Subject: micro servo for model aircraft and small robots

We build kits for model helicopters, gliders and small robots. We need a micro digital servo with a coreless motor, to move control surfaces and light joints. We expect to take 30,000 a year.

The servo goes up from below into a frame opening of 23.5 × 12.5 mm, whose lower edges are chamfered by 0.5 mm. Four M2 screws on 28 × 7 mm hold it. We have 34 mm of height from its underside to the top of its shaft. With its lead it may weigh 18 g at most.

Our horns have the usual 25-tooth bore for a 5 mm spline, a hub 3 mm deep and an M2.5 centre screw. The lead must be at least 150 mm long and end in a JR-pattern socket for three 0.64 mm square pins at 2.54 mm, with the supply in the middle.

The supply is 6 to 8.4 V. At 8.4 V we need:
- 11 kgf cm (1.08 N m) at stall, for a few tenths of a second at a time, drawing no more than 13.5 W
- 60 degrees in 0.14 s or less without load
- 3 kg held in the 10 mm hole of the horn for as long as the pilot asks

Pulses of 500 to 2500 µs must give 180 degrees of travel. The horn may have 1 degree of free play. If the signal fails, the shaft must not run more than 10 degrees past either end, or it will break our linkages.

The servo works dry, in dust and grass, and takes knocks from hard landings. It need not be waterproof.

The maker is a shop for small mechanisms. Its gear hobs go no finer than module 0.3.

The designer's answer:

**How much gearing**

The frame opening settles the case: 23 × 12 mm in plan leaves 0.25 mm all round. With 0.8 mm walls the inside is 21.4 × 10.4 mm. A 10 mm motor is the largest whole size that fits across it. I take a coreless one, 12 mm long: 25,000 rpm at 8.4 V, and 5 mN m at stall for 1.6 A.

Torque and speed now pull against each other. If greased gears pass 70 % of the torque, the stall target needs 1.08 / (0.005 × 0.7) = 309:1. Sixty degrees in 0.14 s is 71 rpm, which allows 350:1 at most. I choose 9:61, 12:44, 10:46 and 11:30, together 312:1.

Three meshes would need 6.8:1 each. With an output wheel of 9 mm pitch diameter, the last pinion would then be 1.3 mm across, smaller than the 1.5 mm pin it should turn on. So there are four meshes.

**Four meshes on two pins**

The motor stands upright at one end, with the angle sensor beside it under the output shaft. Together they take 19 of the 21.4 mm. Laid flat, the motor would take 12 mm of the length and need a crown gear in the finest mesh.

A separate pin for each wheel doesn't fit either. Strung out in line, the four centre distances add up to 22.6 mm, and wheels of about 9 mm leave no width for a zigzag. So the train folds back. The first and third gears share a middle pin, and the second turns on a far pin, 0.35 mm from the motor's axis. The third wheel has a tip radius of 4.74 mm and can't pass the 5 mm output journal at 6.15 mm centres. It therefore runs under the output gear, beside a stub of only 2.6 mm.

The far pin has to stand above the motor pinion. A brass tower, pressed into the gear deck, carries it. The tower's lower bore also centres the motor's nose, so the first mesh doesn't depend on glue. The pin stands on a ledge in the tower's cap, 0.35 mm above the pinion.

**Teeth and pins at stall**

The last mesh carries 1.08 / 0.0045 = 240 N, or 260 N along the line of action at 22.5 degrees. On a face of 3.6 mm the flank pressure at the pitch point is 0.418 × √(260 × 210,000 × 2.165 / 3.6) ≈ 2,400 MPa, where 2.165 per mm is the summed curvature. That is hardened steel's work, and only for moments. At 0.3 N m it falls to about 1,260 MPa.

The same 260 N, together with the second gear's push on the third wheel, puts about 230 N on the middle pin's upper bush. With the last mesh 2 mm below that bush, the pin bends under 230 × 2 = 460 N mm, or about 1,400 MPa in 1.5 mm. The 0.8 mm far pin sees about 1,500 MPa by the same sum. Both pins are bought hardened and ground; fatigue and tooth-root bending are still to be worked out.

Three of the meshes are finer than the shop's hobs. The three compound gears are therefore metal injection moulded in 16MnCr5, each with wheel and pinion in one piece, then reamed and case-hardened. The output shaft is moulded the same way in stainless 420, because gear, spline, stop lug and D-shaped tip then come from one tool. Its thread is cut afterwards, and its journals are ground after hardening. The module 0.15 motor pinion is bought.

**Keeping the output shaft upright**

A 10 mm horn adds 108 N at the top of the shaft. With gear and horn pulling the same way, the upper bearing sees 260 × 8.15 / 11.4 + 108 × 16.65 / 11.4 ≈ 344 N. A ball bearing small enough for the boss is rated well below that. I use a phosphor-bronze bush of 5 mm bore; over its 2.35 mm of plain bore the pressure is 344 / (5 × 2.35) = 29 MPa.

The lower end runs in an MR72 ball bearing. When horn and gear pull in opposite directions, it takes 74 + 50 = 124 N. Its static rating is near 127 N, so there is almost nothing in hand.

For a failed signal I want a stop that needs no electronics. A lug under the output gear meets two posts in the case at 95 degrees each way. At stall it presses with about 262 N on 1.05 × 4.7 mm, or 53 MPa on the plastic. This push acts 7.6 mm below the middle of the upper bearing and puts 262 × 7.6 / 11.4 = 175 N on the ball bearing, before the gear's own share. That is over its static rating, so a run into the stop at full stall may dent it.

**A case that holds gear centres**

The case is three stacked mouldings in PA6-GF30, with seams at 7.7 and 17.7 mm. Gears go in from above, motor and electronics from below, and all three moulds pull straight. At 30,000 a year the moulds are justified, but moulding alone won't hold the gear centres within 0.02 mm. The bearing seats are therefore cut afterwards, in one set-up with the four corner pegs of the middle case or the rebate of the top case that receives them. The pins are held in brass, by three bushes and the tower, and the shaft runs in its bronze bush and the ball bearing. These spread the load in the plastic and give the gears metal faces to run on.

Four 1.2 × 22 screws clamp the stack from below and reach 4.8 mm into the top case.

**Sensor, board and lead**

A 9 mm potentiometer sits on the shaft's D-shaped tip with a 0.04 mm press, so it adds no play. A magnetic sensor wouldn't wear, but it would sit 11.4 mm from the axis of a motor with a strong magnet. The carbon track's wear stays open: its maker must state a life, and the buyer the life needed.

The potentiometer's three pins stand in a 0.8 mm board beside the motor's rear end. The board carries the controller, the bridge and a current shunt. The controller is to cap the motor at 1.59 A for 0.5 s (not in the model yet), then at 0.38 A rms. Each board's current reading is calibrated on the bench against a meter, with a resistor in the motor's place. A foam pad presses the board against fingers of the middle case, and ribs in the cover catch it in a knock. The lead leaves through a soft grommet trapped at the lower seam. No cable runs to a moving piece.

**Putting it together**

The far pin is pressed into the tower. Then the deck bush, middle pin, ball bearing and tower are pressed into the middle case, and the motor is bonded in from below. The first gear, second gear, shim, third gear and output shaft drop on in that order. The top case follows, with its three bushes pressed in; the spline enters its bush first, then the corner pegs engage by 2.2 mm and the pins by at most 1.5 mm, so the pegs guide the pins in. Then come the potentiometer, the board with its lead, the soldering on the open face, the cover, the screws and the label. For a gear change the screws come out and the top lifts off; the ball bearing's inner ring slides off the shaft.

**Against the brief**

- Frame: met. The case clears the opening by 0.25 mm a side, and its four 2.5 mm holes lie on 28 × 7 mm. The grommet stands out 3 mm below, so top-first fitting is needed. The 0.4 mm blend above the tabs lies in the frame's chamfer.
- Height: met, 30.7 mm with the screw heads.
- Mass: about 18 g by estimate with the lead, right at the limit; to be weighed. Up to 25 mm of lead can go; the wheels may need lightening.
- Horn and plug: met, with 3.2 mm of spline above the boss for the 3 mm hub. About 180 mm of lead is outside, against 150 asked.
- Stall torque: 5 mN m × 312 × 0.7 = 1.09 N m, or 1.08 with the motor capped at 1.59 A, to be tested. Poor grease could bring it to about 1.01, and the drop in lead and bridge isn't counted, so a higher ratio is needed, at the cost of speed.
- Supply: the motor is fed through the bridge and the controller from a 3.3 V regulator. Running from 6 to 8.4 V is to be tested; torque and speed are lower at 6 V.
- Stall power: not met in the model yet; to be measured. Uncapped, the motor would take 8.4 × 1.6 = 13.44 W and the electronics 0.08 W, together 13.52 W, which misses the limit by 0.02 W. The controller must therefore cap the motor at 1.59 A: 8.4 × 1.59 + 0.08 = 13.44 W. That is under 0.5 % inside the limit, so it hangs on the calibrated current reading. The cap costs the spare torque, as 1.09 × 1.59 / 1.6 leaves just the 1.08 N m asked.
- Speed: 25,000 / 312 = 80 rpm, or 0.125 s for 60 degrees. That leaves about 10 % for the drag of the gears and the start from rest, not yet worked out; to be tested.
- Holding 3 kg: 0.294 N m takes 0.30 A without help from friction, inside the 0.38 A limit. Heating is to be tested. Lifting that load takes about 0.43 A, so it can't be lifted without pause.
- Travel: the gears and sensor allow 180 degrees; the pulse range is to be tested with the firmware.
- Overrun: the stops stand 5 degrees past each end, inside the 10 allowed. At full stall they overload the ball bearing, even before the running rotor's impact is counted, so a stronger one must go in; repeated hits are then to be tested.
- Free play: tooth backlash gives 0.5 degrees at the horn, and pin play brings it to an estimated 0.8. Centres 0.02 mm too wide add about 0.3, over the limit, so they must be held closer; to be tested.
- Dust and knocks: to be tested. The shaft has no seal, and the train has no clutch, so a hard landing goes straight into the teeth. The servo needs a shaft seal, and tooth loads worked out for a shock the buyer has yet to name.

design.py (build123d, millimetres) builds the pieces and their assembly, and ends with product, the parts list, where each made piece names the folder of its shop programs. Its other words: bodies: what moves as one, the first standing still; joins: how the copies of a body hold; joints: a tree, each at 0 in the pose drawn; couples: gears, screws, belts and cables; cables: drawn only; order: each copy with the way it comes from, and how far; show: about six seconds of the product at work; yearly: how many are made in a year; spec: the ratings, loads, sizes and flows of such a product; drives: what moves each axis; tools: tool points with their payload.

FILE: design.py
"""Micro digital servo, coreless, 6 to 8.4 V, 11 kgf cm: three case sections, four spur meshes, potentiometer feedback."""
import math

from build123d import *

# Pieces are sized in the servo's frame: X along the case away from the lead, Y across it, Z up the shaft from the cover's underside.
# Case
LENGTH, WIDTH, HEIGHT = 23, 12, 26
CORNER_R, TOP_EDGE, BOTTOM_EDGE, SEAM_EDGE = 1, 0.3, 0.25, 0.08
LOWER_SEAM, UPPER_SEAM = 7.7, 17.7
DRAFT = 0.5
WALL, FLOOR, CEILING = 0.8, 0.9, 24.95
LIP_H, LIP_PLAY, LEAD_IN, INSIDE_R, ROOM_R = 0.9, 0.08, 0.2, 0.3, 0.45
# Four corner pegs of the middle case enter the top case's rebate before the gear pins enter their bushes
REBATE, REBATE_R, REBATE_DEPTH = (17.8, 10.6), 0.5, 2.3
PEG, PEG_H, PEG_EDGE, PEG_PLAY = (1.7, 1.2), 2.2, 0.3, 0.02
# Mounting tabs: four holes for M2 screws on 28 x 7
TAB_SPAN, TAB_Z, TAB_T, TAB_R, TAB_ROOT = 32, 19.2, 1.5, 2, 0.4
TAB_HOLE, TAB_PITCH = 2.5, (28, 7)
SLOT_W, SLOT_END = 2.2, 12.6
# Boss round the output, and the label's recess
BOSS_D, BOSS_H, BOSS_TOP_D, BOSS_RIM, BOSS_ROOT, BOSS_HOLE = 8.4, 1, 7, 0.55, 0.25, 5.2
SCALLOPS, SCALLOP_D, SCALLOP_AT, SCALLOP_DEPTH = 6, 2, 4.35, 0.25
LABEL_X, LABEL_L, LABEL_W, LABEL_R, LABEL_T = 4.9, 9.7, 7.3, 0.8, 0.1
RECESS_DEPTH, RECESS_MARGIN = 0.25, 0.2
# Corner screws
SCREW_PITCH, SCREW_HEAD, SCREW_HEAD_H = (20.4, 9.4), 2.3, 1
RELIEF_R, RELIEF_DEPTH = 1.2, 0.5
SCREW_D, SCREW_L, SCREW_CLEAR, SCREW_PILOT, PILOT_DEPTH, COLUMN_R = 1.2, 22, 1.3, 0.95, 5.6, 1.4

# Gear train, motor first: module, pinion teeth, wheel teeth; then pressure angle, shift (plus on the pinion, minus on the wheel) and the addenda of pinion and wheel
MESHES = [(0.15, 9, 61), (0.2, 12, 44), (0.2, 10, 46), (0.3, 11, 30)]
FORMS = [(20, 0.5, 0.85, 1), (20, 0.6, 0.8, 1.05), (22.5, 0.35, 0.9, 1.05), (22.5, 0.35, 0.95, 1)]  # contact ratios 1.32 to 1.37
BACKLASH, TIP_GAP = (0.04, 0.04, 0.03, 0.025), 0.25  # in mm for each mesh, and the tip clearance in modules
RATIOS = [wheel / pinion for _, pinion, wheel in MESHES]  # 312 : 1 in all
CENTRES = [module * (pinion + wheel) / 2 for module, pinion, wheel in MESHES]
OUT_X = -5.85
MID_X = OUT_X + CENTRES[3]
FAR_X, MOTOR_X = MID_X + CENTRES[2], MID_X + CENTRES[0]
WHEEL_FACE = (0.6, 0.8, 2.2, 3.6)
PINION_FACE = (1.2, 1.85, 2.55, 3.9)
MID_PIN, FAR_PIN = (1.5, 11.5), (0.8, 5.3)  # diameter and length
PIN_PRESS, PIN_PLAY = 0.01, 0.01  # each pin is tight at its foot, and free in its gears and in the top case
DECK_BUSH, LID_BUSH, FAR_BUSH, OUTPUT_BUSH = (3.8, 1.2), (4.2, 1.55), (2.6, 1.3), (6.6, 2.5)  # outside and length
BUSH_EDGE, BUSH_PRESS, BUSH_PROUD = 0.1, 0.025, 0.1  # the gears' faces run on the bushes and the tower, clear of the plastic
SHIM, SHIM_PLAY = (1.55, 2, 0.1), 0.05  # bore, outside and thickness
END_PLAY, SHIM_GAP, GEAR_GAP = 0.1, 0.1, 0.2
DECK_Z = 14.8
GEAR1_Z = DECK_Z + BUSH_PROUD
SHIM_Z = GEAR1_Z + WHEEL_FACE[0] + PINION_FACE[1] + SHIM_PLAY
GEAR2_Z = SHIM_Z - SHIM_GAP - WHEEL_FACE[1]
GEAR3_Z = SHIM_Z + SHIM[2]
OUT_GEAR_Z = GEAR3_Z + WHEEL_FACE[2] + GEAR_GAP
SEAT_Z = GEAR3_Z + WHEEL_FACE[2] + PINION_FACE[3] + END_PLAY  # underside of the output bush and the lid bush
FAR_BUSH_Z = GEAR2_Z + WHEEL_FACE[1] + PINION_FACE[2] + END_PLAY
MID_PIN_Z = GEAR1_Z - DECK_BUSH[1]
WELLS = [(OUT_X, 4.8), (MID_X, 4.85), (FAR_X, 4.7)]  # room for the stop lug and the wheels: x and radius
# The brass tower centres the motor's nose and carries the far pin over the motor pinion
TOWER_D, TOWER_HEAD, TOWER_CAP, TOWER_ROOM, TOWER_PILOT, TOWER_FLAT = 4.2, (5, 0.4), 0.8, 2.8, 1.2, -0.5
TOWER_BOSS_R, TOWER_BOSS_Z = 3.1, GEAR2_Z - TOWER_HEAD[1]
FAR_PIN_DEPTH, LEDGE_HOLE = 0.6, 0.5  # the far pin stands on a ledge in the cap, which keeps it off the motor pinion
FAR_PIN_Z = GEAR2_Z - FAR_PIN_DEPTH
LID_RIB, LID_RIB_Z, FAR_CORE_Z = 0.8, 22, FAR_BUSH_Z + FAR_BUSH[1] + WALL

# Output shaft: 5 mm 25T horn spline with an M2.5 centre thread
SPLINE_D, SPLINE_ROOT, SPLINE_TEETH, SPLINE_LAND, SPLINE_TOP, SPLINE_EDGE = 4.95, 4.4, 25, 0.2, 30.2, (0.4, 0.6)
HORN_THREAD, HORN_SINK = 2.5, 2.9
HORN_PITCH, HORN_DEPTH, HORN_DRILL, HORN_DRILL_DEPTH, HORN_ARM = 0.45, 4, 2.05, 5.4, 10
JOURNAL_D, JOURNAL_PLAY = 5, 0.015  # runs in the bronze output bush
LOWER_BEARING = (2, 7, 2.5)  # MR72: bore, outside, width
RING_T, RING_RELIEF, RING_PRESS = 0.45, 0.2, 0.03
SHOULDER_D, STUB_D, STUB_ROOT, JOURNAL_EDGE, END_FLOAT = 6, 2.6, 0.3, 0.15, 0.08
KEY_D, KEY_FLAT, KEY_L, KEY_PRESS = 1.8, 0.55, 2.2, 0.04  # the D-shaped tip, tight in the potentiometer's hollow acetal shaft
LOWER_BEARING_Z = DECK_Z - LOWER_BEARING[2]
TRAVEL, STOP_AT = 90, 95  # degrees each way: commanded, and to the stops
LUG_T, LUG_R, LUG_GAP, POST_R, POST_T, POST_H = 1.2, 4.65, 0.2, 3.6, 3.3, 4.9  # stop lug and its two posts

# Motor, potentiometer and board
MOTOR_D, MOTOR_L, MOTOR_Z, MOTOR_SHAFT, MOTOR_PRESS = 10, 12, 13.6, 0.8, 0.01
MOTOR_NOSE, NOSE_PLAY, MOTOR_ROOF = (3, 0.5), 0.015, MOTOR_Z + 0.2  # its face seats on the tower, clear of the pocket's roof
MOTOR_TAB, MOTOR_TAB_AT = (1.2, 0.9, 0.55), (-1.2, 3.55)
MOTOR_PINION_Z = GEAR1_Z + WHEEL_FACE[0] + SHIM_PLAY - PINION_FACE[0]
POT_D, POT_H, POT_Z, POT_KEY, POT_SHAFT = 9, 3, 11.7, (0.6, 1.4), (3, 0.4)  # the shaft's diameter and how far it stands out
POT_PIN, POT_PIN_Y, POT_PIN_PITCH = (0.4, 6.9), 3.8, 1.3
BOND_GAP, UNIT_PLAY, CORE_D, CORE_AT = 0.16, 0.04, 2, (-0.45, 3.6)
# Each case's seats are bored in one set-up with its pegs or its rebate, to hold the gears' centres within 0.02: x, floor and diameter
LID_SEATS = [(x, z + length, d) for x, z, (d, length) in ((OUT_X, SEAT_Z, OUTPUT_BUSH), (MID_X, SEAT_Z, LID_BUSH), (FAR_X, FAR_BUSH_Z, FAR_BUSH))]
DECK_SEATS = [(OUT_X, LOWER_BEARING_Z, LOWER_BEARING[1] - RING_PRESS), (MID_X, MID_PIN_Z, DECK_BUSH[0]), (MOTOR_X, MOTOR_Z, TOWER_D)]
BOARD_X, BOARD_W, BOARD_T, BOARD_Z, BOARD_PLAY = (-10.45, 0.1), 9.9, 0.8, 2.3, 0.2
BOARD_RIB_X, BOARD_RIB_Y, BOARD_RIB_T = (-8.3, -3.2), 4.3, 0.9
LEAD_HOLE_X, LEAD_HOLE, LEAD_HOLE_PITCH, SENSOR_HOLE = -6.2, 0.65, 1.3, 0.65
MOTOR_PAD_X, MOTOR_WIRE, MOTOR_WIRE_Z = -1.3, 0.6, 1.25
PAD_X, PAD_L, PAD_W, PAD_T = -4.6, 9.5, 6, 0.8  # the parts under the board squeeze this foam by 25 to 38 %
# Lead, grommet (length, width, height of each step) and plug
WIRE_D, LEAD_Z = 1.2, 6.8
GROMMET_NOSE, GROMMET_FLANGE, GROMMET_R = (1.8, 4.8, 2.4), (1.2, 5.8, 3.1), 0.7
GROMMET_EDGE, GROMMET_SEAM = 0.3, 0.12
GROMMET_NOTCH, GROMMET_INNER, NECK_SQUEEZE, WIRE_GRIP = (WALL, 4.8, 2.4), (0.7, 5.6, 3.1), 0.1, 0.1
GROMMET_NECK = (WALL, *(size + 2 * NECK_SQUEEZE for size in GROMMET_NOTCH[1:]))
PLUG, PLUG_PITCH, CONTACT, PLUG_AT = (14, 7.9, 2.6), 2.54, (9, 1.5, 1.5), (-55, 18)  # JR servo plug

ON_BASE = (Align.CENTER, Align.CENTER, Align.MIN)
HANGING = (Align.CENTER, Align.CENTER, Align.MAX)


def level(z):
    return Plane.XY.offset(z)


def lean(height):
    return height * math.tan(math.radians(DRAFT))


def room(inset=0.0, corner=ROOM_R):
    """The case's inside in plan: within the walls, less the four screw columns."""
    half_l, half_w, radius = LENGTH / 2 - WALL - inset, WIDTH / 2 - WALL - inset, COLUMN_R + inset
    with BuildSketch() as plan:
        Rectangle(2 * half_l, 2 * half_w)
        with GridLocations(SCREW_PITCH[0] + 2 * radius, SCREW_PITCH[1] + 2 * radius, 2, 2):
            RectangleRounded(4 * radius, 4 * radius, radius, mode=Mode.SUBTRACT)
        fillet(plan.vertices().filter_by(lambda v: abs(v.X) > half_l - 0.01 or abs(v.Y) > half_w - 0.01), corner - inset)
    return plan.sketch


def hollow(mouth, floor, inset=0.0):
    """The room between two heights, drafted from its mouth and rounded at its floor."""
    with BuildPart() as space:
        loft([level(z) * room(inset + lean(abs(z - mouth)), inset + ROOM_R) for z in (mouth, floor)], ruled=True)
        fillet(space.edges().group_by(Axis.Z)[-1 if floor > mouth else 0], INSIDE_R)
    return space.part


def teeth(module, count, pressure_angle, shift, addendum, mate_addendum, backlash, turn=0.0):
    """Involute spur gear in plan, with a tooth centred on +X before it is turned. Each root is one arc, tangent to both flanks."""
    angle, step = math.radians(pressure_angle), 2 * math.pi / count
    pitch_r = module * count / 2
    base_r, tip_r, root_r = pitch_r * math.cos(angle), pitch_r + module * (addendum + shift), pitch_r - module * (mate_addendum + TIP_GAP - shift)

    def roll(r):
        return math.acos(min(1, base_r / r))

    def half_tooth(r):
        return (math.pi / 2 + 2 * shift * math.tan(angle) - backlash / 2 / module) / count + math.tan(angle) - angle - math.tan(roll(r)) + roll(r)

    def polar(r, a):
        return r * math.cos(a), r * math.sin(a)

    foot_r = pitch_r
    for _ in range(12):  # the radius at which flank and root meet
        half_gap = step / 2 - half_tooth(foot_r)
        foot_r = (root_r + foot_r * math.sin(half_gap) * math.tan(math.pi / 4 - (half_gap + roll(foot_r)) / 2)) / math.cos(half_gap)
    flank = [foot_r + (tip_r - foot_r) * (k / 5) ** 1.5 for k in range(6)]
    foot, tip = half_tooth(foot_r), half_tooth(tip_r)
    with BuildSketch() as plan:
        with BuildLine():
            for k in range(count):
                a = k * step + math.radians(turn)
                for side in (-1, 1):
                    Spline([polar(r, a + side * half_tooth(r)) for r in flank])
                ThreePointArc(polar(tip_r, a - tip), polar(tip_r, a), polar(tip_r, a + tip))
                ThreePointArc(polar(foot_r, a + foot), polar(root_r, a + step / 2), polar(foot_r, a + step - foot))
        make_face()
    return plan.sketch


def pinion(mesh):
    """Turned to show a gap on its -X side; with an even count it has one on its +X side too."""
    (module, count, _), (angle, shift, pinion_tip, wheel_tip) = MESHES[mesh], FORMS[mesh]
    return teeth(module, count, angle, shift, pinion_tip, wheel_tip, BACKLASH[mesh], 0 if count % 2 else 180 / count)


def wheel(mesh):
    (module, _, count), (angle, shift, pinion_tip, wheel_tip) = MESHES[mesh], FORMS[mesh]
    return teeth(module, count, angle, -shift, wheel_tip, pinion_tip, BACKLASH[mesh])


def key_section(press=0.0):
    """The D that couples output shaft and potentiometer."""
    with BuildSketch() as plan:
        Circle((KEY_D - press) / 2)
        with Locations((KEY_FLAT - press / 2, 0)):
            Rectangle(KEY_D, KEY_D, align=(Align.MIN, Align.CENTER), mode=Mode.SUBTRACT)
    return plan.sketch


def pegs(stock):
    """The four corners of a plug that fits the rebate, each with a lead-in."""
    length, width = (size - 2 * PEG_PLAY for size in REBATE)
    with BuildPart() as corners:
        with BuildSketch(level(UPPER_SEAM)):
            RectangleRounded(length + 2 * stock, width + 2 * stock, REBATE_R + stock)
        extrude(amount=PEG_H)
        chamfer(corners.edges().group_by(Axis.Z)[-1], PEG_EDGE + stock)
        with BuildSketch(level(UPPER_SEAM)):
            Rectangle(length - 2 * PEG[0], WIDTH)
            Rectangle(LENGTH, width - 2 * PEG[1])
        extrude(amount=PEG_H, mode=Mode.SUBTRACT)
    return corners.part


def cover_lips():
    """Two rails and two stubs that follow the cover's room, corners included, each with a lead-in."""
    rail_y = POT_D / 2 + BOND_GAP
    with BuildPart() as lips:
        loft([level(LOWER_SEAM - depth) * room(LIP_PLAY + inset) for depth, inset in ((0, 0), (LIP_H - 2 * LEAD_IN, 0), (LIP_H, LEAD_IN))], ruled=True)
        with BuildSketch(level(LOWER_SEAM)):
            with Locations((MID_X, rail_y)):
                Rectangle(LENGTH / 2, WALL, align=(Align.MAX, Align.MIN))
            with Locations((REBATE[0] / 2, WIDTH / 2 - WALL)):
                Rectangle(PEG[1], PEG[1], align=(Align.MAX, Align.MAX))
            mirror(about=Plane.XZ)
            with Locations((MOTOR_X, 0)):
                Circle(MOTOR_D / 2 + BOND_GAP, mode=Mode.SUBTRACT)
        extrude(amount=-LIP_H, dir=(0, 0, 1), mode=Mode.INTERSECT)
    return lips.part


def grommet_seat(step, start):
    """Room for one step of the grommet, which begins at x = start."""
    length, width, height = step
    with BuildPart() as seat:
        with BuildSketch(Plane.YZ.offset(start)):
            with Locations((0, LEAD_Z)):
                RectangleRounded(width, height, GROMMET_R)
        extrude(amount=length)
    return seat.part


def make_top_case(stock=0.0):
    """With stock: the moulding before its seats and its rebate are cut."""
    tab_top, pad_z, far_boss_z = TAB_Z + TAB_T, SEAT_Z + BUSH_PROUD, FAR_BUSH_Z + BUSH_PROUD
    with BuildPart() as case:
        with BuildSketch(level(TAB_Z)) as outline:
            RectangleRounded(LENGTH, WIDTH, CORNER_R)
        extrude(amount=HEIGHT - TAB_Z, taper=DRAFT)
        chamfer(case.edges().group_by(Axis.Z)[-1], TOP_EDGE)
        # forked tabs, blended in along their roots and flush with the sides
        with Locations((0, 0, TAB_Z)):
            Box(TAB_SPAN + 2, WIDTH + 2, TAB_T, align=ON_BASE)
        fillet(case.faces().filter_by(Plane.XY).filter_by_position(Axis.Z, tab_top - 0.01, tab_top + 0.01)[0].inner_wires()[0].edges(), TAB_ROOT)
        with BuildSketch(level(TAB_Z)):
            RectangleRounded(TAB_SPAN, WIDTH, TAB_R)
        extrude(amount=HEIGHT - TAB_Z, taper=DRAFT, mode=Mode.INTERSECT)
        extrude(outline.sketch, amount=UPPER_SEAM - TAB_Z)
        chamfer(case.edges().group_by(Axis.Z)[0], SEAM_EDGE)
        with BuildSketch(level(TAB_Z)):
            with GridLocations(*TAB_PITCH, 2, 2):
                Circle(TAB_HOLE / 2)
            with GridLocations(TAB_SPAN, 0, 2, 1):
                SlotOverall(TAB_SPAN - 2 * SLOT_END, SLOT_W)
        extrude(amount=TAB_T, mode=Mode.SUBTRACT)
        # scalloped boss and label recess
        with BuildSketch(Plane.XZ.shift_origin((OUT_X, 0, HEIGHT))) as boss:
            Polygon((0, -WALL), (BOSS_D / 2 + 2 * BOSS_ROOT, -WALL), (BOSS_D / 2 + 2 * BOSS_ROOT, 0), (BOSS_D / 2, 0), (BOSS_D / 2, BOSS_RIM), (BOSS_TOP_D / 2, BOSS_H), (0, BOSS_H), align=None)
            fillet(boss.vertices().sort_by_distance((BOSS_D / 2, 0))[0], BOSS_ROOT)
        revolve(axis=Axis((OUT_X, 0, 0), (0, 0, 1)))
        with Locations((OUT_X, 0, HEIGHT + BOSS_H)):
            with PolarLocations(SCALLOP_AT, SCALLOPS, 180 / SCALLOPS):
                Cylinder(SCALLOP_D / 2, SCALLOP_DEPTH, align=HANGING, mode=Mode.SUBTRACT)
        with BuildSketch(level(HEIGHT)):
            with Locations((LABEL_X, 0)):
                RectangleRounded(LABEL_L + 2 * RECESS_MARGIN, LABEL_W + 2 * RECESS_MARGIN, LABEL_R + RECESS_MARGIN)
        extrude(amount=-RECESS_DEPTH, mode=Mode.SUBTRACT)
        # gear room, with one pad for the output bush and the lid bush, and a ribbed boss for the far bush
        add(hollow(UPPER_SEAM, CEILING), mode=Mode.SUBTRACT)
        with BuildSketch(level(pad_z)):
            with Locations(((WALL - LENGTH) / 2, 0)):
                Rectangle(MID_X + (LENGTH - WALL) / 2, OUTPUT_BUSH[0] + 2 * WALL, align=(Align.MIN, Align.CENTER))
            with Locations((MID_X, 0)):
                Circle(LID_BUSH[0] / 2 + WALL)
                Rectangle(2 * LID_RIB, WIDTH - WALL)
        extrude(amount=CEILING - pad_z)
        with BuildSketch(level(far_boss_z)):
            with Locations((FAR_X, 0)):
                Circle(FAR_BUSH[0] / 2 + WALL)
        extrude(amount=CEILING - far_boss_z, taper=-DRAFT)
        with Locations((FAR_X, 0, LID_RIB_Z)):
            Box(LID_RIB, WIDTH - WALL, CEILING - LID_RIB_Z, align=ON_BASE)
            Box(LENGTH / 2 - WALL / 2 - FAR_X, LID_RIB, CEILING - LID_RIB_Z, align=(Align.MIN, Align.CENTER, Align.MIN))
        with BuildSketch(level(FAR_CORE_Z)):  # the far boss is cored from under the label
            with Locations((FAR_X, 0)):
                Circle(FAR_BUSH[0] / 2)
        extrude(amount=HEIGHT - FAR_CORE_Z, taper=-DRAFT, mode=Mode.SUBTRACT)
        # seats, each with a lead-in, and the rebate for the pegs
        for (x, floor, d), mouth in zip(LID_SEATS, (pad_z, pad_z, far_boss_z)):
            with Locations((x, 0, mouth)):
                Cylinder(d / 2 - stock, floor - stock - mouth, align=ON_BASE, mode=Mode.SUBTRACT)
                Cone(d / 2 + BUSH_EDGE, d / 2, BUSH_EDGE, align=ON_BASE, mode=Mode.SUBTRACT)
        with Locations((OUT_X, 0, SEAT_Z)):
            Cylinder(BOSS_HOLE / 2, HEIGHT + BOSS_H - SEAT_Z, align=ON_BASE, mode=Mode.SUBTRACT)
        if not stock:
            with BuildSketch(level(UPPER_SEAM)):
                RectangleRounded(*REBATE, REBATE_R)
            extrude(amount=REBATE_DEPTH, mode=Mode.SUBTRACT)
        with Locations((0, 0, UPPER_SEAM)):
            with GridLocations(*SCREW_PITCH, 2, 2):
                Cylinder(SCREW_PILOT / 2, PILOT_DEPTH, align=ON_BASE, mode=Mode.SUBTRACT)
                Cone(SCREW_CLEAR / 2, SCREW_PILOT / 2, 2 * LEAD_IN, align=ON_BASE, mode=Mode.SUBTRACT)
    return case.part


def make_middle_case(stock=0.0):
    """With stock: the moulding before its seats and pegs are cut and the tower's boss is faced."""
    lip_y, boss_top, post_top = WIDTH / 2 - WALL - LIP_PLAY, TOWER_BOSS_Z + stock, DECK_Z + POST_H

    def well(x, radius):
        with BuildSketch(level(DECK_Z)) as plan:
            with Locations((x, 0)):
                Circle(radius)
        return plan.sketch

    with BuildPart() as case:
        with BuildSketch(level(LOWER_SEAM)):
            RectangleRounded(LENGTH, WIDTH, CORNER_R)
        extrude(amount=UPPER_SEAM - LOWER_SEAM, taper=DRAFT)
        chamfer(case.edges().group_by(Axis.Z)[0], SEAM_EDGE)
        # pegs that locate the top case, and the wells for the stop lug and the second wheel
        add(pegs(stock))
        for x, radius in WELLS[::2]:
            extrude(well(x, radius), amount=UPPER_SEAM + PEG_H - DECK_Z, taper=-DRAFT, mode=Mode.SUBTRACT)
        # the two posts that the lug meets, solid with the deck and the side walls
        with BuildSketch(level(DECK_Z)):
            with Locations((OUT_X, 0)):
                with Locations(Rot(Z=180 - STOP_AT)):
                    with Locations((0, -LUG_T / 2)):
                        Rectangle(WIDTH / 2, POST_T, align=(Align.MIN, Align.MAX))
                Circle(POST_R, mode=Mode.SUBTRACT)
            Rectangle(LENGTH, REBATE[1] - LIP_PLAY, mode=Mode.INTERSECT)
            Rectangle(LENGTH, 2 * (POST_R - LEAD_IN), mode=Mode.SUBTRACT)
            mirror(about=Plane.XZ)
        extrude(amount=post_top - DECK_Z, taper=DRAFT)
        # boss round the tower, and the well for the first and third wheels
        with Locations((MOTOR_X, 0, DECK_Z)):
            Cylinder(TOWER_BOSS_R, boss_top - DECK_Z, align=ON_BASE)
        extrude(well(*WELLS[1]), amount=POST_H, taper=-DRAFT, mode=Mode.SUBTRACT)
        # seats of the lower bearing, the deck bush and the tower, each with a lead-in
        for (x, floor, d), mouth in zip(DECK_SEATS, (DECK_Z, DECK_Z, boss_top)):
            with Locations((x, 0, mouth)):
                Cylinder(d / 2 - stock, mouth - floor - stock / 2, align=HANGING, mode=Mode.SUBTRACT)
                Cone(d / 2, d / 2 + BUSH_EDGE / 2, BUSH_EDGE, align=HANGING, mode=Mode.SUBTRACT)
        with Locations((OUT_X, 0, POT_Z)):
            Cylinder(LOWER_BEARING[1] / 2 - RING_T, DECK_Z - POT_Z, align=ON_BASE, mode=Mode.SUBTRACT)
        # pockets for motor and potentiometer, and two cores between them
        with BuildSketch(level(MOTOR_ROOF)):
            with Locations((MOTOR_X, 0)):
                Circle((MOTOR_D + BOND_GAP) / 2)
            with Locations((CORE_AT[0], CORE_AT[1]), (CORE_AT[0], -CORE_AT[1])):
                Circle(CORE_D / 2)
        extrude(amount=LOWER_SEAM - MOTOR_ROOF, taper=-DRAFT, mode=Mode.SUBTRACT)
        with BuildSketch(level(LOWER_SEAM)):
            grow = BOND_GAP / 2 + lean(POT_Z - LOWER_SEAM)
            with Locations((OUT_X, 0)):
                Circle(POT_D / 2 + grow)
                Rectangle(POT_D / 2 + POT_KEY[0] + grow, POT_KEY[1] + 2 * grow, align=(Align.MIN, Align.CENTER))
        extrude(amount=POT_Z - LOWER_SEAM, taper=DRAFT, mode=Mode.SUBTRACT)
        # lips that locate the cover, and four fingers against which the foam pad presses the board
        add(cover_lips())
        with BuildSketch(level(LOWER_SEAM)):
            with Locations(*[(x, side * (lip_y + BOARD_RIB_Y) / 2) for x in BOARD_RIB_X for side in (1, -1)]):
                Rectangle(BOARD_RIB_T, lip_y - BOARD_RIB_Y)
            add(room(LIP_PLAY), mode=Mode.INTERSECT)  # the two by the screw columns follow the cover's round corners
        extrude(amount=BOARD_Z + BOARD_T - LOWER_SEAM, taper=DRAFT)
        # upper part of the grommet's notch
        add(grommet_seat(GROMMET_NOTCH, -LENGTH / 2), mode=Mode.SUBTRACT)
        with Locations((WALL - LENGTH / 2, 0, LOWER_SEAM)):
            Box(2 * WALL, GROMMET_INNER[1] + 2 * LIP_PLAY, LEAD_Z + GROMMET_INNER[2] / 2 + LIP_PLAY - LOWER_SEAM, align=(Align.MIN, Align.CENTER, Align.MIN), mode=Mode.SUBTRACT)
        with Locations((0, 0, UPPER_SEAM)):
            with GridLocations(*SCREW_PITCH, 2, 2):
                Hole(SCREW_CLEAR / 2)
    return case.part


def make_bottom_cover():
    with BuildPart() as cover:
        with BuildSketch(level(LOWER_SEAM)):
            RectangleRounded(LENGTH, WIDTH, CORNER_R)
        extrude(amount=-LOWER_SEAM, taper=DRAFT)
        chamfer(cover.edges().group_by(Axis.Z)[-1], SEAM_EDGE)
        with BuildSketch():  # reliefs for the screw heads
            with GridLocations(SCREW_PITCH[0] + 2 * RELIEF_R, SCREW_PITCH[1] + 2 * RELIEF_R, 2, 2):
                RectangleRounded(4 * RELIEF_R, 4 * RELIEF_R, RELIEF_R)
        extrude(amount=RELIEF_DEPTH, mode=Mode.SUBTRACT)
        fillet(cover.edges().group_by(Axis.Z)[0], BOTTOM_EDGE)
        add(hollow(LOWER_SEAM, FLOOR), mode=Mode.SUBTRACT)
        with Locations(*[(x, side * (WIDTH / 2 - WALL + BOARD_RIB_Y) / 2, FLOOR) for x in BOARD_RIB_X for side in (1, -1)]):
            Box(BOARD_RIB_T, WIDTH / 2 - WALL - BOARD_RIB_Y, BOARD_Z - BOARD_PLAY - FLOOR, align=ON_BASE)  # ribs that catch the board in a knock
        with BuildSketch(Plane.YZ.offset(-LENGTH / 2)):  # the grommet's notch, open to the seam
            with Locations((0, LEAD_Z - GROMMET_NOTCH[2] / 2)):
                RectangleRounded(GROMMET_NOTCH[1], 2 * GROMMET_NOTCH[2], GROMMET_R, align=(Align.CENTER, Align.MIN))
        extrude(amount=2 * WALL, mode=Mode.SUBTRACT)
        with Locations((0, 0, LOWER_SEAM)):
            with GridLocations(*SCREW_PITCH, 2, 2):
                Hole(SCREW_CLEAR / 2)
    return cover.part


def make_output_shaft(stock=0.0):
    """Origin under the gear. With stock: the moulded blank, larger on its journals and not yet drilled."""
    top, seat, deck, end = (z - OUT_GEAR_Z for z in (SPLINE_TOP, SEAT_Z - END_FLOAT, DECK_Z, LOWER_BEARING_Z))
    spline_z = seat + END_FLOAT + OUTPUT_BUSH[1] + END_PLAY
    land, pitch = math.degrees(SPLINE_LAND / SPLINE_D), 360 / SPLINE_TEETH
    with BuildPart() as shaft:
        with BuildSketch(level(spline_z)):
            Polygon(*[Vector(d / 2, 0).rotate(Axis.Z, k * pitch + a) for k in range(SPLINE_TEETH) for d, a in ((SPLINE_D, -land), (SPLINE_D, land), (SPLINE_ROOT, pitch / 2))], align=None)
        extrude(amount=top - spline_z)
        with BuildSketch(Plane.XZ):  # the tip's chamfer
            wide, high = SPLINE_EDGE
            Polygon((SPLINE_D / 2 - wide, top), (SPLINE_D / 2 + wide, top - 2 * high), (SPLINE_D / 2 + wide, top), align=None)
        revolve(axis=Axis.Z, mode=Mode.SUBTRACT)
        with BuildSketch(Plane.XZ) as profile:  # journals, shoulder and stub
            lower, upper = LOWER_BEARING[0] / 2 + stock, (JOURNAL_D - JOURNAL_PLAY) / 2 + stock
            Polygon((0, end), (KEY_D / 2, end), (lower, end + JOURNAL_EDGE), (lower, deck), (STUB_D / 2 - lean(-deck), deck), (STUB_D / 2, 0), (SHOULDER_D / 2, 0), (SHOULDER_D / 2, seat),
                    (upper, seat), (upper, spline_z), (0, spline_z), align=None)
            fillet(profile.vertices().sort_by_distance((STUB_D / 2, 0))[0], STUB_ROOT)
        revolve(axis=Axis.Z)
        extrude(wheel(3), amount=WHEEL_FACE[3])
        extrude(level(end) * key_section(), amount=-KEY_L)  # tip for the potentiometer
        chamfer(shaft.edges().group_by(Axis.Z)[0], JOURNAL_EDGE)
        with BuildSketch(level(deck + LUG_GAP)):  # stop lug, a web between stub and wheel
            Circle(LUG_R)
            Rectangle(LENGTH, LUG_T, align=(Align.MAX, Align.CENTER), mode=Mode.INTERSECT)
        extrude(amount=-deck - LUG_GAP, taper=-DRAFT)
        if not stock:
            with Locations((0, 0, top)):
                CounterSinkHole(HORN_THREAD / 2, HORN_SINK / 2, HORN_DEPTH, 90)
                Cylinder(HORN_DRILL / 2, HORN_DRILL_DEPTH, align=HANGING, mode=Mode.SUBTRACT)
    return shaft.part


def compound_gear(mesh, pin):
    """The wheel of one mesh under the pinion of the next, running on a pin."""
    with BuildPart() as gear:
        extrude(wheel(mesh), amount=WHEEL_FACE[mesh])
        extrude(level(WHEEL_FACE[mesh]) * pinion(mesh + 1), amount=PINION_FACE[mesh + 1])
        Hole((pin[0] + PIN_PLAY) / 2)
    return gear.part


def make_first_gear():
    return compound_gear(0, MID_PIN)


def make_second_gear():
    return compound_gear(1, FAR_PIN)


def make_third_gear():
    return compound_gear(2, MID_PIN)


def bush(bore, outside, length):
    """Its outside is knurled, and drawn plain; the bore has its lead-in at the top."""
    with BuildPart() as sleeve:
        Cylinder((outside + BUSH_PRESS) / 2, length, align=ON_BASE)
        chamfer(sleeve.edges().filter_by(GeomType.CIRCLE), BUSH_EDGE)
        with Locations((0, 0, length)):
            CounterSinkHole(bore / 2, bore / 2 + JOURNAL_EDGE, length, 90)
    return sleeve.part


def make_deck_bush():
    return bush(MID_PIN[0] - PIN_PRESS, *DECK_BUSH)


def make_lid_bush():
    return bush(MID_PIN[0] + PIN_PLAY, *LID_BUSH)


def make_far_bush():
    return bush(FAR_PIN[0] + PIN_PLAY, *FAR_BUSH)


def make_output_bush():
    return bush(JOURNAL_D, *OUTPUT_BUSH)


def make_pin_tower():  # origin on the motor's axis, in its face
    top, (head_d, head_t) = GEAR2_Z - MOTOR_Z, TOWER_HEAD
    with BuildPart() as tower:
        Cylinder((TOWER_D + BUSH_PRESS) / 2, top - head_t, align=ON_BASE)
        chamfer(tower.edges().group_by(Axis.Z)[0], BUSH_EDGE)
        with Locations((0, 0, top)):
            Cylinder(head_d / 2, head_t, align=HANGING)
        # room for the motor pinion, and the pilot for the motor's nose with its lead-in
        Cylinder(TOWER_ROOM / 2, top - TOWER_CAP, align=ON_BASE, mode=Mode.SUBTRACT)
        with Locations(Rot(X=180)):
            CounterSinkHole(MOTOR_NOSE[0] / 2, MOTOR_NOSE[0] / 2 + BUSH_EDGE, TOWER_PILOT, 90)
        # a flat above the deck opens the room, so that the first wheel drops straight into mesh
        with Locations((TOWER_FLAT, 0, DECK_Z - MOTOR_Z)):
            Box(head_d, head_d, top, align=(Align.MAX, Align.CENTER, Align.MIN), mode=Mode.SUBTRACT)
        with Locations((FAR_X - MOTOR_X, 0, top)):
            CounterSinkHole((FAR_PIN[0] - PIN_PRESS) / 2, (FAR_PIN[0] + BUSH_EDGE) / 2, FAR_PIN_DEPTH, 90)
            Hole(LEDGE_HOLE / 2, TOWER_CAP)
    return tower.part


def make_grommet():
    """Origin on the lead's axis, in the case's outer face. Drawn free: the notch squeezes its neck, and its slot grips the lead."""
    with BuildPart() as grommet:
        x = -GROMMET_NOSE[0] - GROMMET_FLANGE[0]
        for length, width, height in (GROMMET_NOSE, GROMMET_FLANGE, GROMMET_NECK, GROMMET_INNER):
            with BuildSketch(Plane.YZ.offset(x)):
                RectangleRounded(width, height, GROMMET_R)
            extrude(amount=length)
            x += length
        for x in (-GROMMET_NOSE[0] - GROMMET_FLANGE[0], -GROMMET_FLANGE[0], 0):  # the nose's tip and both rims of the flange
            fillet(grommet.faces().filter_by(Plane.YZ).filter_by_position(Axis.X, x - 0.01, x + 0.01)[0].outer_wire().edges(), GROMMET_EDGE)
        for x, (length, width, _) in ((-GROMMET_FLANGE[0], GROMMET_NOSE), (0, GROMMET_FLANGE)):  # the mould's seam along both narrow sides
            with Locations((x, width / 2, 0), (x, -width / 2, 0)):
                Box(length, GROMMET_SEAM, GROMMET_SEAM, rotation=(45, 0, 0), align=(Align.MAX, Align.CENTER, Align.CENTER), mode=Mode.SUBTRACT)
        with BuildSketch(Plane.YZ):
            SlotCenterToCenter(2 * WIRE_D, WIRE_D - WIRE_GRIP)
        extrude(amount=LENGTH / 2, both=True, mode=Mode.SUBTRACT)
    return grommet.part


def make_label():
    with BuildPart() as label:
        with BuildSketch():
            RectangleRounded(LABEL_L, LABEL_W, LABEL_R)
        extrude(amount=LABEL_T)
    return label.part


def make_insulating_pad():
    with BuildPart() as pad:
        with BuildSketch():
            RectangleRounded(PAD_L, PAD_W, CORNER_R)
        extrude(amount=PAD_T)
    return pad.part


LEAD_HOLES = [(LEAD_HOLE_X, k * LEAD_HOLE_PITCH) for k in (-1, 0, 1)]  # ground, supply, signal
SENSOR_HOLES = [(OUT_X + k * POT_PIN_PITCH, POT_PIN_Y) for k in (-1, 0, 1)]  # 3.3 V, wiper, ground
MOTOR_PADS = [(MOTOR_PAD_X, k * MOTOR_TAB_AT[1]) for k in (-1, 1)]


def make_control_board():
    with BuildPart() as board:
        with BuildSketch() as plan:
            with Locations((BOARD_X[0], 0)):
                Rectangle(BOARD_X[1] - BOARD_X[0], BOARD_W, align=(Align.MIN, Align.CENTER))
            add(room(LEAD_IN), mode=Mode.INTERSECT)
            with Locations(*LEAD_HOLES):
                Circle(LEAD_HOLE / 2, mode=Mode.SUBTRACT)
            with Locations(*SENSOR_HOLES):
                Circle(SENSOR_HOLE / 2, mode=Mode.SUBTRACT)
        extrude(amount=BOARD_T)
    return board.part


# Bought parts
def make_case_screw():
    with BuildPart() as screw:
        Cylinder(SCREW_HEAD / 2, SCREW_HEAD_H, align=ON_BASE)
        fillet(screw.edges().group_by(Axis.Z)[-1], SCREW_HEAD_H / 2)
        Cylinder(SCREW_D / 2, SCREW_L, align=HANGING)
        chamfer(screw.edges().group_by(Axis.Z)[0], SCREW_D / 4)
        with Locations((0, 0, SCREW_HEAD_H)):  # cross recess
            for turn in (0, 90):
                Box(SCREW_D, SCREW_D / 4, SCREW_HEAD_H / 2, rotation=(0, 0, turn), align=HANGING, mode=Mode.SUBTRACT)
    return screw.part


def dowel(d, length):
    with BuildPart() as pin:
        Cylinder(d / 2, length, align=ON_BASE)
        chamfer(pin.edges().filter_by(GeomType.CIRCLE), BUSH_EDGE)
    return pin.part


def make_middle_pin():
    return dowel(*MID_PIN)


def make_far_pin():
    return dowel(*FAR_PIN)


def make_thrust_shim():
    with BuildPart() as shim:
        Cylinder(SHIM[1] / 2, SHIM[2], align=ON_BASE)
        Hole(SHIM[0] / 2)
    return shim.part


def make_lower_inner_ring():
    bore, _, width = LOWER_BEARING
    with BuildPart() as ring:
        Cylinder(bore / 2 + RING_T, width, align=ON_BASE)
        Hole(bore / 2)
    return ring.part


def make_lower_outer_ring():  # with the ball cage
    bore, outside, width = LOWER_BEARING
    with BuildPart() as ring:
        Cylinder(outside / 2, width, align=ON_BASE)
        chamfer(ring.edges().filter_by(GeomType.CIRCLE), BUSH_EDGE)
        Hole(bore / 2 + RING_T + UNIT_PLAY)
        with Locations((0, 0, 0), (0, 0, width)):
            Cylinder(outside / 2 - RING_T, 2 * RING_RELIEF, mode=Mode.SUBTRACT)
    return ring.part


def make_motor_can():  # origin in the front face
    with BuildPart() as can:
        Cylinder(MOTOR_D / 2, MOTOR_L, align=HANGING)
        fillet(can.edges().group_by(Axis.Z)[-1], 2 * LEAD_IN)
        Cylinder((MOTOR_NOSE[0] - NOSE_PLAY) / 2, MOTOR_NOSE[1], align=ON_BASE)
        with Locations(*[(MOTOR_TAB_AT[0], side * MOTOR_TAB_AT[1], -MOTOR_L) for side in (1, -1)]):
            Box(*MOTOR_TAB, align=(Align.MIN, Align.CENTER, Align.MAX))
        with Locations((0, 0, MOTOR_NOSE[1])):
            Cylinder((MOTOR_SHAFT + UNIT_PLAY) / 2, MOTOR_L, align=HANGING, mode=Mode.SUBTRACT)
    return can.part


def make_motor_shaft():
    end = MOTOR_PINION_Z + PINION_FACE[0] - MOTOR_Z
    with BuildPart() as shaft:
        with Locations((0, 0, end)):
            Cylinder(MOTOR_SHAFT / 2, end + MOTOR_L - MOTOR_NOSE[1], align=HANGING)
        chamfer(shaft.edges().group_by(Axis.Z)[-1], BUSH_EDGE)
    return shaft.part


def make_motor_pinion():
    with BuildPart() as gear:
        extrude(pinion(0), amount=PINION_FACE[0])
        Hole((MOTOR_SHAFT - MOTOR_PRESS) / 2)
    return gear.part


def make_potentiometer():  # origin in the seating face
    with BuildPart() as body:
        with Locations((0, POT_PIN_Y, -POT_H)):  # pointed pins, which reach through the board
            with GridLocations(POT_PIN_PITCH, 0, 3, 1):
                Cylinder(POT_PIN[0] / 2, POT_PIN[1], align=HANGING)
        chamfer(body.edges().group_by(Axis.Z)[0], JOURNAL_EDGE)
        Cylinder(POT_D / 2, POT_H, align=HANGING)
        chamfer(body.edges().group_by(Axis.Z)[-1], LEAD_IN)
        Box(POT_D / 2 + POT_KEY[0], POT_KEY[1], POT_H, align=(Align.MIN, Align.CENTER, Align.MAX))
        Cylinder((POT_SHAFT[0] + UNIT_PLAY) / 2, POT_H - POT_SHAFT[1], align=HANGING, mode=Mode.SUBTRACT)
    return body.part


def make_potentiometer_shaft():  # hollow, with a D-shaped bore
    with BuildPart() as shaft:
        with Locations((0, 0, POT_SHAFT[1])):
            Cylinder(POT_SHAFT[0] / 2, POT_H, align=HANGING)
        extrude(level(POT_SHAFT[1]) * key_section(KEY_PRESS), amount=-POT_H, mode=Mode.SUBTRACT)
        chamfer(shaft.faces().sort_by(Axis.Z)[-1].inner_wires()[0].edges(), LEAD_IN)
    return shaft.part


def make_plug_housing():  # origin where the wires enter
    length, width, height = PLUG
    with BuildPart() as plug:
        Box(length, width, height, align=(Align.MIN, Align.CENTER, Align.CENTER))
        chamfer(plug.edges().filter_by(Axis.X).group_by(Axis.Z)[-1], 2 * LEAD_IN)
        with GridLocations(0, PLUG_PITCH, 1, 3):
            Box(length - WALL, *CONTACT[1:], align=(Align.MIN, Align.CENTER, Align.CENTER), mode=Mode.SUBTRACT)
            Box(length, WALL, WALL, align=(Align.MIN, Align.CENTER, Align.CENTER), mode=Mode.SUBTRACT)
            with Locations((length / 2, 0, 0)):  # latch windows
                Box(length / 4, CONTACT[1], height, align=ON_BASE, mode=Mode.SUBTRACT)
    return plug.part


def make_plug_contact():  # crimp socket for a 0.64 mm square pin
    with BuildPart() as contact:
        Box(*CONTACT, align=(Align.MIN, Align.CENTER, Align.CENTER))
        with Locations((CONTACT[0], 0, 0)):
            Box(CONTACT[0] / 1.5, 0.64, 0.64, align=(Align.MAX, Align.CENTER, Align.CENTER), mode=Mode.SUBTRACT)
    return contact.part


SERVO = Location((0, 0, WIDTH / 2), (90, 0, 0))
UP, DOWN = [0, -1, 0], [0, 1, 0]
CONTACT_X = PLUG[0] - WALL - CONTACT[0]


def place(x=0.0, y=0.0, z=0.0, over=False):
    return SERVO * Location((x, y, z), (180 * over, 0, 0))


def point(x, y, z):
    return [x, -z, y + WIDTH / 2]


def lead_wire(k):
    """Wire k = -1, 0, 1 of the flat lead, 190 long: from its hole in the board, through the grommet, coiled on edge, to its socket."""
    nose = -LENGTH / 2 - GROMMET_FLANGE[0] - GROMMET_NOSE[0]
    way = [["case", point(*LEAD_HOLES[k + 1], BOARD_Z + BOARD_T), UP]]
    way += [["case", point(x, k * WIRE_D, LEAD_Z), [-1, 0, 0]] for x in (-LENGTH / 2 + WALL + GROMMET_INNER[0], nose)]
    way.append(["case", point(2 * nose, k * WIRE_D - WIRE_D / 4, LEAD_Z), [-1, 0, -0.08]])
    x, y = PLUG_AT[0], -LEAD_Z
    for turn, radius in enumerate((19, 16.6)):  # two half turns
        side = -1 if turn else 1
        for a in (0, math.pi / 2):
            way.append(["case", [x - side * radius * math.sin(a), y + side * radius * (1 - math.cos(a)), WIRE_D * (1.5 + k)], [-side * math.cos(a), side * math.sin(a), 0]])
        y += 2 * side * radius
    radius = (PLUG_AT[1] - y) / 2  # a last half turn, in which the lead lies down flat and spreads
    way.append(["case", [x, y, WIRE_D * (1.5 + k)], [-1, 0, 0]])
    way.append(["case", [x - radius - k * WIRE_D * 0.85, y + radius, WIRE_D * (1.3 + k * 0.6)], [0, 1, 0]])
    way += [["case", [x + dx, PLUG_AT[1] + k * PLUG_PITCH, PLUG[2] / 2], [1, 0, 0]] for dx in (0, CONTACT_X)]
    return way


def motor_wire(k):
    x, y = MOTOR_PADS[k]
    ends = ((MOTOR_X + MOTOR_TAB_AT[0], MOTOR_WIRE_Z), (MOTOR_X - MOTOR_D / 2 + WALL, MOTOR_WIRE_Z), (x, BOARD_Z - MOTOR_WIRE / 2))
    return [["case", point(x, y, z), [-1, 0, 0]] for x, z in ends]

if __name__ == "__main__":
    screw, contact = make_case_screw(), make_plug_contact()
    plug = Location((*PLUG_AT, PLUG[2] / 2))
    assembly = Compound(children=[
        place() * make_middle_case(),  # Middle case-1
        place() * make_top_case(),  # Top case-1
        place() * make_bottom_cover(),  # Bottom cover-1
        *[place(corner.position.X, corner.position.Y, RELIEF_DEPTH, over=True) * screw for corner in GridLocations(*SCREW_PITCH, 2, 2)],  # Case screw
        place(LABEL_X, 0, HEIGHT - RECESS_DEPTH) * make_label(),  # Label-1
        place(-LENGTH / 2, 0, LEAD_Z) * make_grommet(),  # Grommet-1
        place(OUT_X, 0, OUT_GEAR_Z) * make_output_shaft(),  # Output shaft-1
        place(OUT_X, 0, SEAT_Z + OUTPUT_BUSH[1], over=True) * make_output_bush(),  # Output bush-1
        place(OUT_X, 0, LOWER_BEARING_Z) * make_lower_inner_ring(),  # Lower inner ring-1
        place(OUT_X, 0, LOWER_BEARING_Z) * make_lower_outer_ring(),  # Lower outer ring-1
        place(MID_X, 0, GEAR1_Z) * make_first_gear(),  # First gear-1
        place(FAR_X, 0, GEAR2_Z) * make_second_gear(),  # Second gear-1
        place(MID_X, 0, GEAR3_Z) * make_third_gear(),  # Third gear-1
        place(MID_X, 0, SHIM_Z) * make_thrust_shim(),  # Thrust shim-1
        place(MID_X, 0, MID_PIN_Z) * make_middle_pin(),  # Middle pin-1
        place(FAR_X, 0, FAR_PIN_Z) * make_far_pin(),  # Far pin-1
        place(MID_X, 0, MID_PIN_Z) * make_deck_bush(),  # Deck bush-1
        place(MID_X, 0, SEAT_Z + LID_BUSH[1], over=True) * make_lid_bush(),  # Lid bush-1
        place(FAR_X, 0, FAR_BUSH_Z + FAR_BUSH[1], over=True) * make_far_bush(),  # Far bush-1
        place(MOTOR_X, 0, MOTOR_Z) * make_pin_tower(),  # Pin tower-1
        place(MOTOR_X, 0, MOTOR_Z) * make_motor_can(),  # Motor can-1
        place(MOTOR_X, 0, MOTOR_Z) * make_motor_shaft(),  # Motor shaft-1
        place(MOTOR_X, 0, MOTOR_PINION_Z) * make_motor_pinion(),  # Motor pinion-1
        place(OUT_X, 0, POT_Z) * make_potentiometer(),  # Potentiometer-1
        place(OUT_X, 0, POT_Z) * make_potentiometer_shaft(),  # Potentiometer shaft-1
        place(0, 0, BOARD_Z) * make_control_board(),  # Control board-1
        place(PAD_X, 0, FLOOR) * make_insulating_pad(),  # Insulating pad-1
        plug * make_plug_housing(),  # Plug housing-1
        *[plug * Location((CONTACT_X, k * PLUG_PITCH, 0)) * contact for k in (-1, 0, 1)],  # Plug contact
    ])

CASE = {"material": "PA6-GF30", "finish": "#26272b plastic"}
GEAR = {"material": "case-hardening steel 16MnCr5", "finish": "steel"}
BUSH = {"material": "brass C360", "finish": "brass"}
MOTOR = {"bought": "coreless DC motor 10 x 12, shaft 0.8, 8.4 V, 25000 rpm, stall 5 mN m at 1.6 A", "material": "steel, nickel plated", "finish": "nickel"}
POT = {"bought": "servo potentiometer 9 mm, 5k linear, 220 deg, hollow shaft with 1.8 D bore, board pins"}
LOWER = {"bought": "ball bearing MR72 2x7x2.5", "material": "bearing steel 100Cr6", "finish": "steel"}
PIN = {"material": "bearing steel 100Cr6", "finish": "steel"}
PLUG_NAME = "JR servo plug, 3 crimp sockets at 2.54 mm, 3 A"
SCREWS = [f"Case screw-{k}" for k in range(1, 5)]

product = {
    "name": "Micro digital coreless servo, 8.4 V, 11 kgf cm",
    "yearly": 30000,
    "pieces": {
        "Top case": {"folder": "top_case", **CASE},
        "Middle case": {"folder": "middle_case", **CASE},
        "Bottom cover": {"folder": "bottom_cover", **CASE},
        "Grommet": {"folder": "grommet", "material": "TPE", "finish": "black rubber"},
        "Label": {"folder": "label", "material": "PET", "finish": "#5b8fdc plastic"},
        "Insulating pad": {"folder": "insulating_pad", "material": "foam", "finish": "dark grey plastic"},
        "Output shaft": {"folder": "output_shaft", "material": "stainless steel 420", "finish": "stainless steel"},
        "First gear": {"folder": "first_gear", **GEAR},
        "Second gear": {"folder": "second_gear", **GEAR},
        "Third gear": {"folder": "third_gear", **GEAR},
        "Deck bush": {"folder": "deck_bush", **BUSH},
        "Lid bush": {"folder": "lid_bush", **BUSH},
        "Far bush": {"folder": "far_bush", **BUSH},
        "Output bush": {"folder": "output_bush", "material": "phosphor bronze", "finish": "bronze"},
        "Pin tower": {"folder": "pin_tower", **BUSH},
        "Control board": {"folder": "control_board", "material": "FR4", "finish": "green"},
        "Case screw": {"bought": f"TAPPING {SCREW_D}x{SCREW_L}", "finish": "nickel"},
        "Middle pin": {"bought": "hardened and ground pin 1.5 h5 x 11.5", **PIN, "grams": 0.16},
        "Far pin": {"bought": "hardened and ground pin 0.8 h5 x 5.3", **PIN, "grams": 0.02},
        "Thrust shim": {"bought": "shim washer 1.55 x 2 x 0.1", "material": "phosphor bronze", "finish": "bronze", "grams": 0.001},
        "Lower inner ring": {**LOWER, "grams": 0.07},
        "Lower outer ring": {**LOWER, "grams": 0.33},
        "Motor can": {**MOTOR, "grams": 4.4},
        "Motor shaft": {**MOTOR, "grams": 0.06},
        "Motor pinion": {"bought": "hobbed motor pinion, module 0.15, 9 teeth, for a 0.8 shaft", "material": "steel C45", "finish": "steel", "grams": 0.01},
        "Potentiometer": {**POT, "material": "PBT, carbon track, tinned brass pins", "finish": "black plastic", "grams": 0.35},
        "Potentiometer shaft": {**POT, "material": "acetal (POM)", "finish": "white plastic", "grams": 0.02},
        "Plug housing": {"bought": PLUG_NAME, "material": "PA6", "finish": "black plastic", "grams": 0.2},
        "Plug contact": {"bought": PLUG_NAME, "material": "phosphor bronze", "finish": "gold", "grams": 0.05},
    },
    "bodies": {
        "case": ["Middle case-1"],
        "output shaft": ["Output shaft-1", "Lower inner ring-1", "Potentiometer shaft-1"],
        "third gear": ["Third gear-1"],
        "second gear": ["Second gear-1"],
        "first gear": ["First gear-1"],
        "rotor": ["Motor shaft-1", "Motor pinion-1"],
    },
    "joins": [
        ["Output bush-1", "Top case-1", "press"], ["Lower outer ring-1", "Middle case-1", "press"],
        # the inner ring is a push fit up to its shoulder, and slides off for a gear change
        ["Lower inner ring-1", "Output shaft-1", "press"],
        ["Deck bush-1", "Middle case-1", "press"], ["Lid bush-1", "Top case-1", "press"], ["Far bush-1", "Top case-1", "press"],
        ["Pin tower-1", "Middle case-1", "press"], ["Middle pin-1", "Deck bush-1", "press"], ["Far pin-1", "Pin tower-1", "press"],
        ["Motor pinion-1", "Motor shaft-1", "press"],
        # the tower's pilot centres the motor, and the output shaft the potentiometer; the glue only keeps them in
        ["Motor can-1", "Middle case-1", "glue"], ["Potentiometer-1", "Middle case-1", "glue"],
        ["Potentiometer shaft-1", "Output shaft-1", "press"], ["Potentiometer-1", "Control board-1", "solder"],
        ["Label-1", "Top case-1", "glue"], ["Insulating pad-1", "Bottom cover-1", "glue"],
    ],
    "joints": [
        {"name": "output", "type": "hinge", "on": "case", "moves": "output shaft", "at": point(OUT_X, 0, SEAT_Z), "axis": UP, "range": [-TRAVEL, TRAVEL]},
        {"name": "gear 3", "type": "hinge", "on": "case", "moves": "third gear", "at": point(MID_X, 0, GEAR3_Z), "axis": UP},
        {"name": "gear 2", "type": "hinge", "on": "case", "moves": "second gear", "at": point(FAR_X, 0, GEAR2_Z), "axis": UP},
        {"name": "gear 1", "type": "hinge", "on": "case", "moves": "first gear", "at": point(MID_X, 0, GEAR1_Z), "axis": UP},
        {"name": "motor", "type": "hinge", "on": "case", "moves": "rotor", "at": point(MOTOR_X, 0, MOTOR_Z), "axis": UP},
    ],
    "couples": [
        {"follows": "gear 3", "drive": "output", "ratio": -RATIOS[3], "between": ["Third gear-1", "Output shaft-1"]},
        {"follows": "gear 2", "drive": "gear 3", "ratio": -RATIOS[2], "between": ["Second gear-1", "Third gear-1"]},
        {"follows": "gear 1", "drive": "gear 2", "ratio": -RATIOS[1], "between": ["First gear-1", "Second gear-1"]},
        {"follows": "motor", "drive": "gear 1", "ratio": -RATIOS[0], "between": ["Motor pinion-1", "First gear-1"]},
    ],
    # 5 mN m x 312 x 0.7 (greased, friction 0.12) = 1.09 N m at stall; 25000 rpm / 312 = 481 deg/s, or 0.125 s for 60 deg
    "drives": [{"joint": "output", "by": ["Motor can-1", "Motor shaft-1"], "rated": 0.3, "peak": 1.08, "speed": 480, "brake": False}],
    # the load hangs in the 10 mm hole of the user's horn
    "tools": [{"on": "Output shaft-1", "at": point(OUT_X + HORN_ARM, 0, SPLINE_TOP), "payload_kg": 3}],
    # Supply, 6 to 8.4 V from the model's receiver, 1.6 A at stall: red and brown wires (26 AWG) to J1, and on to the bridge Q1 to Q4 (over 4 A peak).
    # 3.3 V, 10 mA, from the regulator U2: controller U1, the bridge's low sides, its level shifters Q5 and Q6, and the potentiometer.
    # Command pulse, 500 to 2500 us: orange wire to J1, and through R1 to U1.
    # Motor: the bridge, through two 28 AWG wires from J2, and back over the shunt R7, which U1's converter reads.
    # U1 allows the stall current for 0.5 s and then holds the motor to 0.38 A rms (0.76 W)
    # Potentiometer: its three pins stand in J3, the wiper to U1's converter.
    # There is no brake and no stop button: cutting the supply removes the drive.
    "cables": [
        *[{"d": WIRE_D, "finish": f"{colour} plastic", "through": lead_wire(k)} for k, colour in ((-1, "#5a3330"), (0, "#d42a22"), (1, "#f2a030"))],
        *[{"d": MOTOR_WIRE, "finish": f"{colour} plastic", "through": motor_wire(k)} for k, colour in enumerate(("blue", "red"))],
    ],
    "order": [
        {"put": ["Middle case-1"]},
        {"put": ["Deck bush-1"], "from": UP, "travel": 8},
        {"put": ["Middle pin-1"], "from": UP, "travel": 10},
        {"put": ["Lower outer ring-1", "Lower inner ring-1"], "from": UP, "travel": 10},
        {"group": "tower", "steps": [{"put": ["Pin tower-1"]}, {"put": ["Far pin-1"], "from": UP, "travel": 4}]},  # pressed down on an anvil under the cap
        {"put": ["@tower"], "from": UP, "travel": 10},  # the press tool clocks it by its flat, which faces the middle pin
        {"group": "motor", "steps": [{"put": ["Motor can-1", "Motor shaft-1"]}, {"put": ["Motor pinion-1"], "from": UP, "travel": 5}]},
        {"put": ["@motor"], "from": DOWN, "travel": 16},
        {"put": ["First gear-1"], "from": UP, "travel": 12},
        {"put": ["Second gear-1"], "from": UP, "travel": 10},
        {"put": ["Thrust shim-1"], "from": UP, "travel": 10},
        {"put": ["Third gear-1"], "from": UP, "travel": 10},
        {"put": ["Output shaft-1"], "from": UP, "travel": 14},  # teeth and pins are greased now; the grease is not drawn
        {"group": "lid", "steps": [
            {"put": ["Top case-1"]},
            {"put": ["Output bush-1", "Lid bush-1", "Far bush-1"], "from": DOWN, "travel": 10},
        ]},
        {"put": ["@lid"], "from": UP, "travel": 15},
        {"put": ["Potentiometer-1", "Potentiometer shaft-1"], "from": DOWN, "travel": 15},
        # the lead is threaded through the grommet and soldered to the board on the bench, and the three go in together;
        # the potentiometer's pins and the motor's two wires are then soldered on the open face, where the programming pads lie too
        {"put": ["Grommet-1", "Control board-1"], "from": DOWN, "travel": 8},
        {"group": "cover", "steps": [{"put": ["Bottom cover-1"]}, {"put": ["Insulating pad-1"], "from": UP, "travel": 10}]},
        {"put": ["@cover"], "from": DOWN, "travel": 10},
        {"put": SCREWS, "from": DOWN, "travel": 25},
        {"put": ["Label-1"], "from": UP, "travel": 6},
        {"put": ["Plug housing-1", "Plug contact-1", "Plug contact-2", "Plug contact-3"], "from": [0, 0, 1], "travel": 15},  # it comes crimped on the lead
    ],
    "show": [
        {"move": {"output": 60}, "seconds": 1}, {"move": {"output": -60}, "seconds": 1.2},
        {"move": {"output": TRAVEL}, "seconds": 1.4}, {"move": {"output": -TRAVEL}, "seconds": 1.4}, {"move": {"output": 0}, "seconds": 1},
    ],
    "spec": {"grams": 15, "volts": 8.4, "watts": 13.5, "mates": [["Output shaft-1", f"M{HORN_THREAD}"], ["Top case-1", f"holes {TAB_PITCH[0]}"]],
             "loads": [{"joint": "output", "newton_metres": 1.08}]},
}
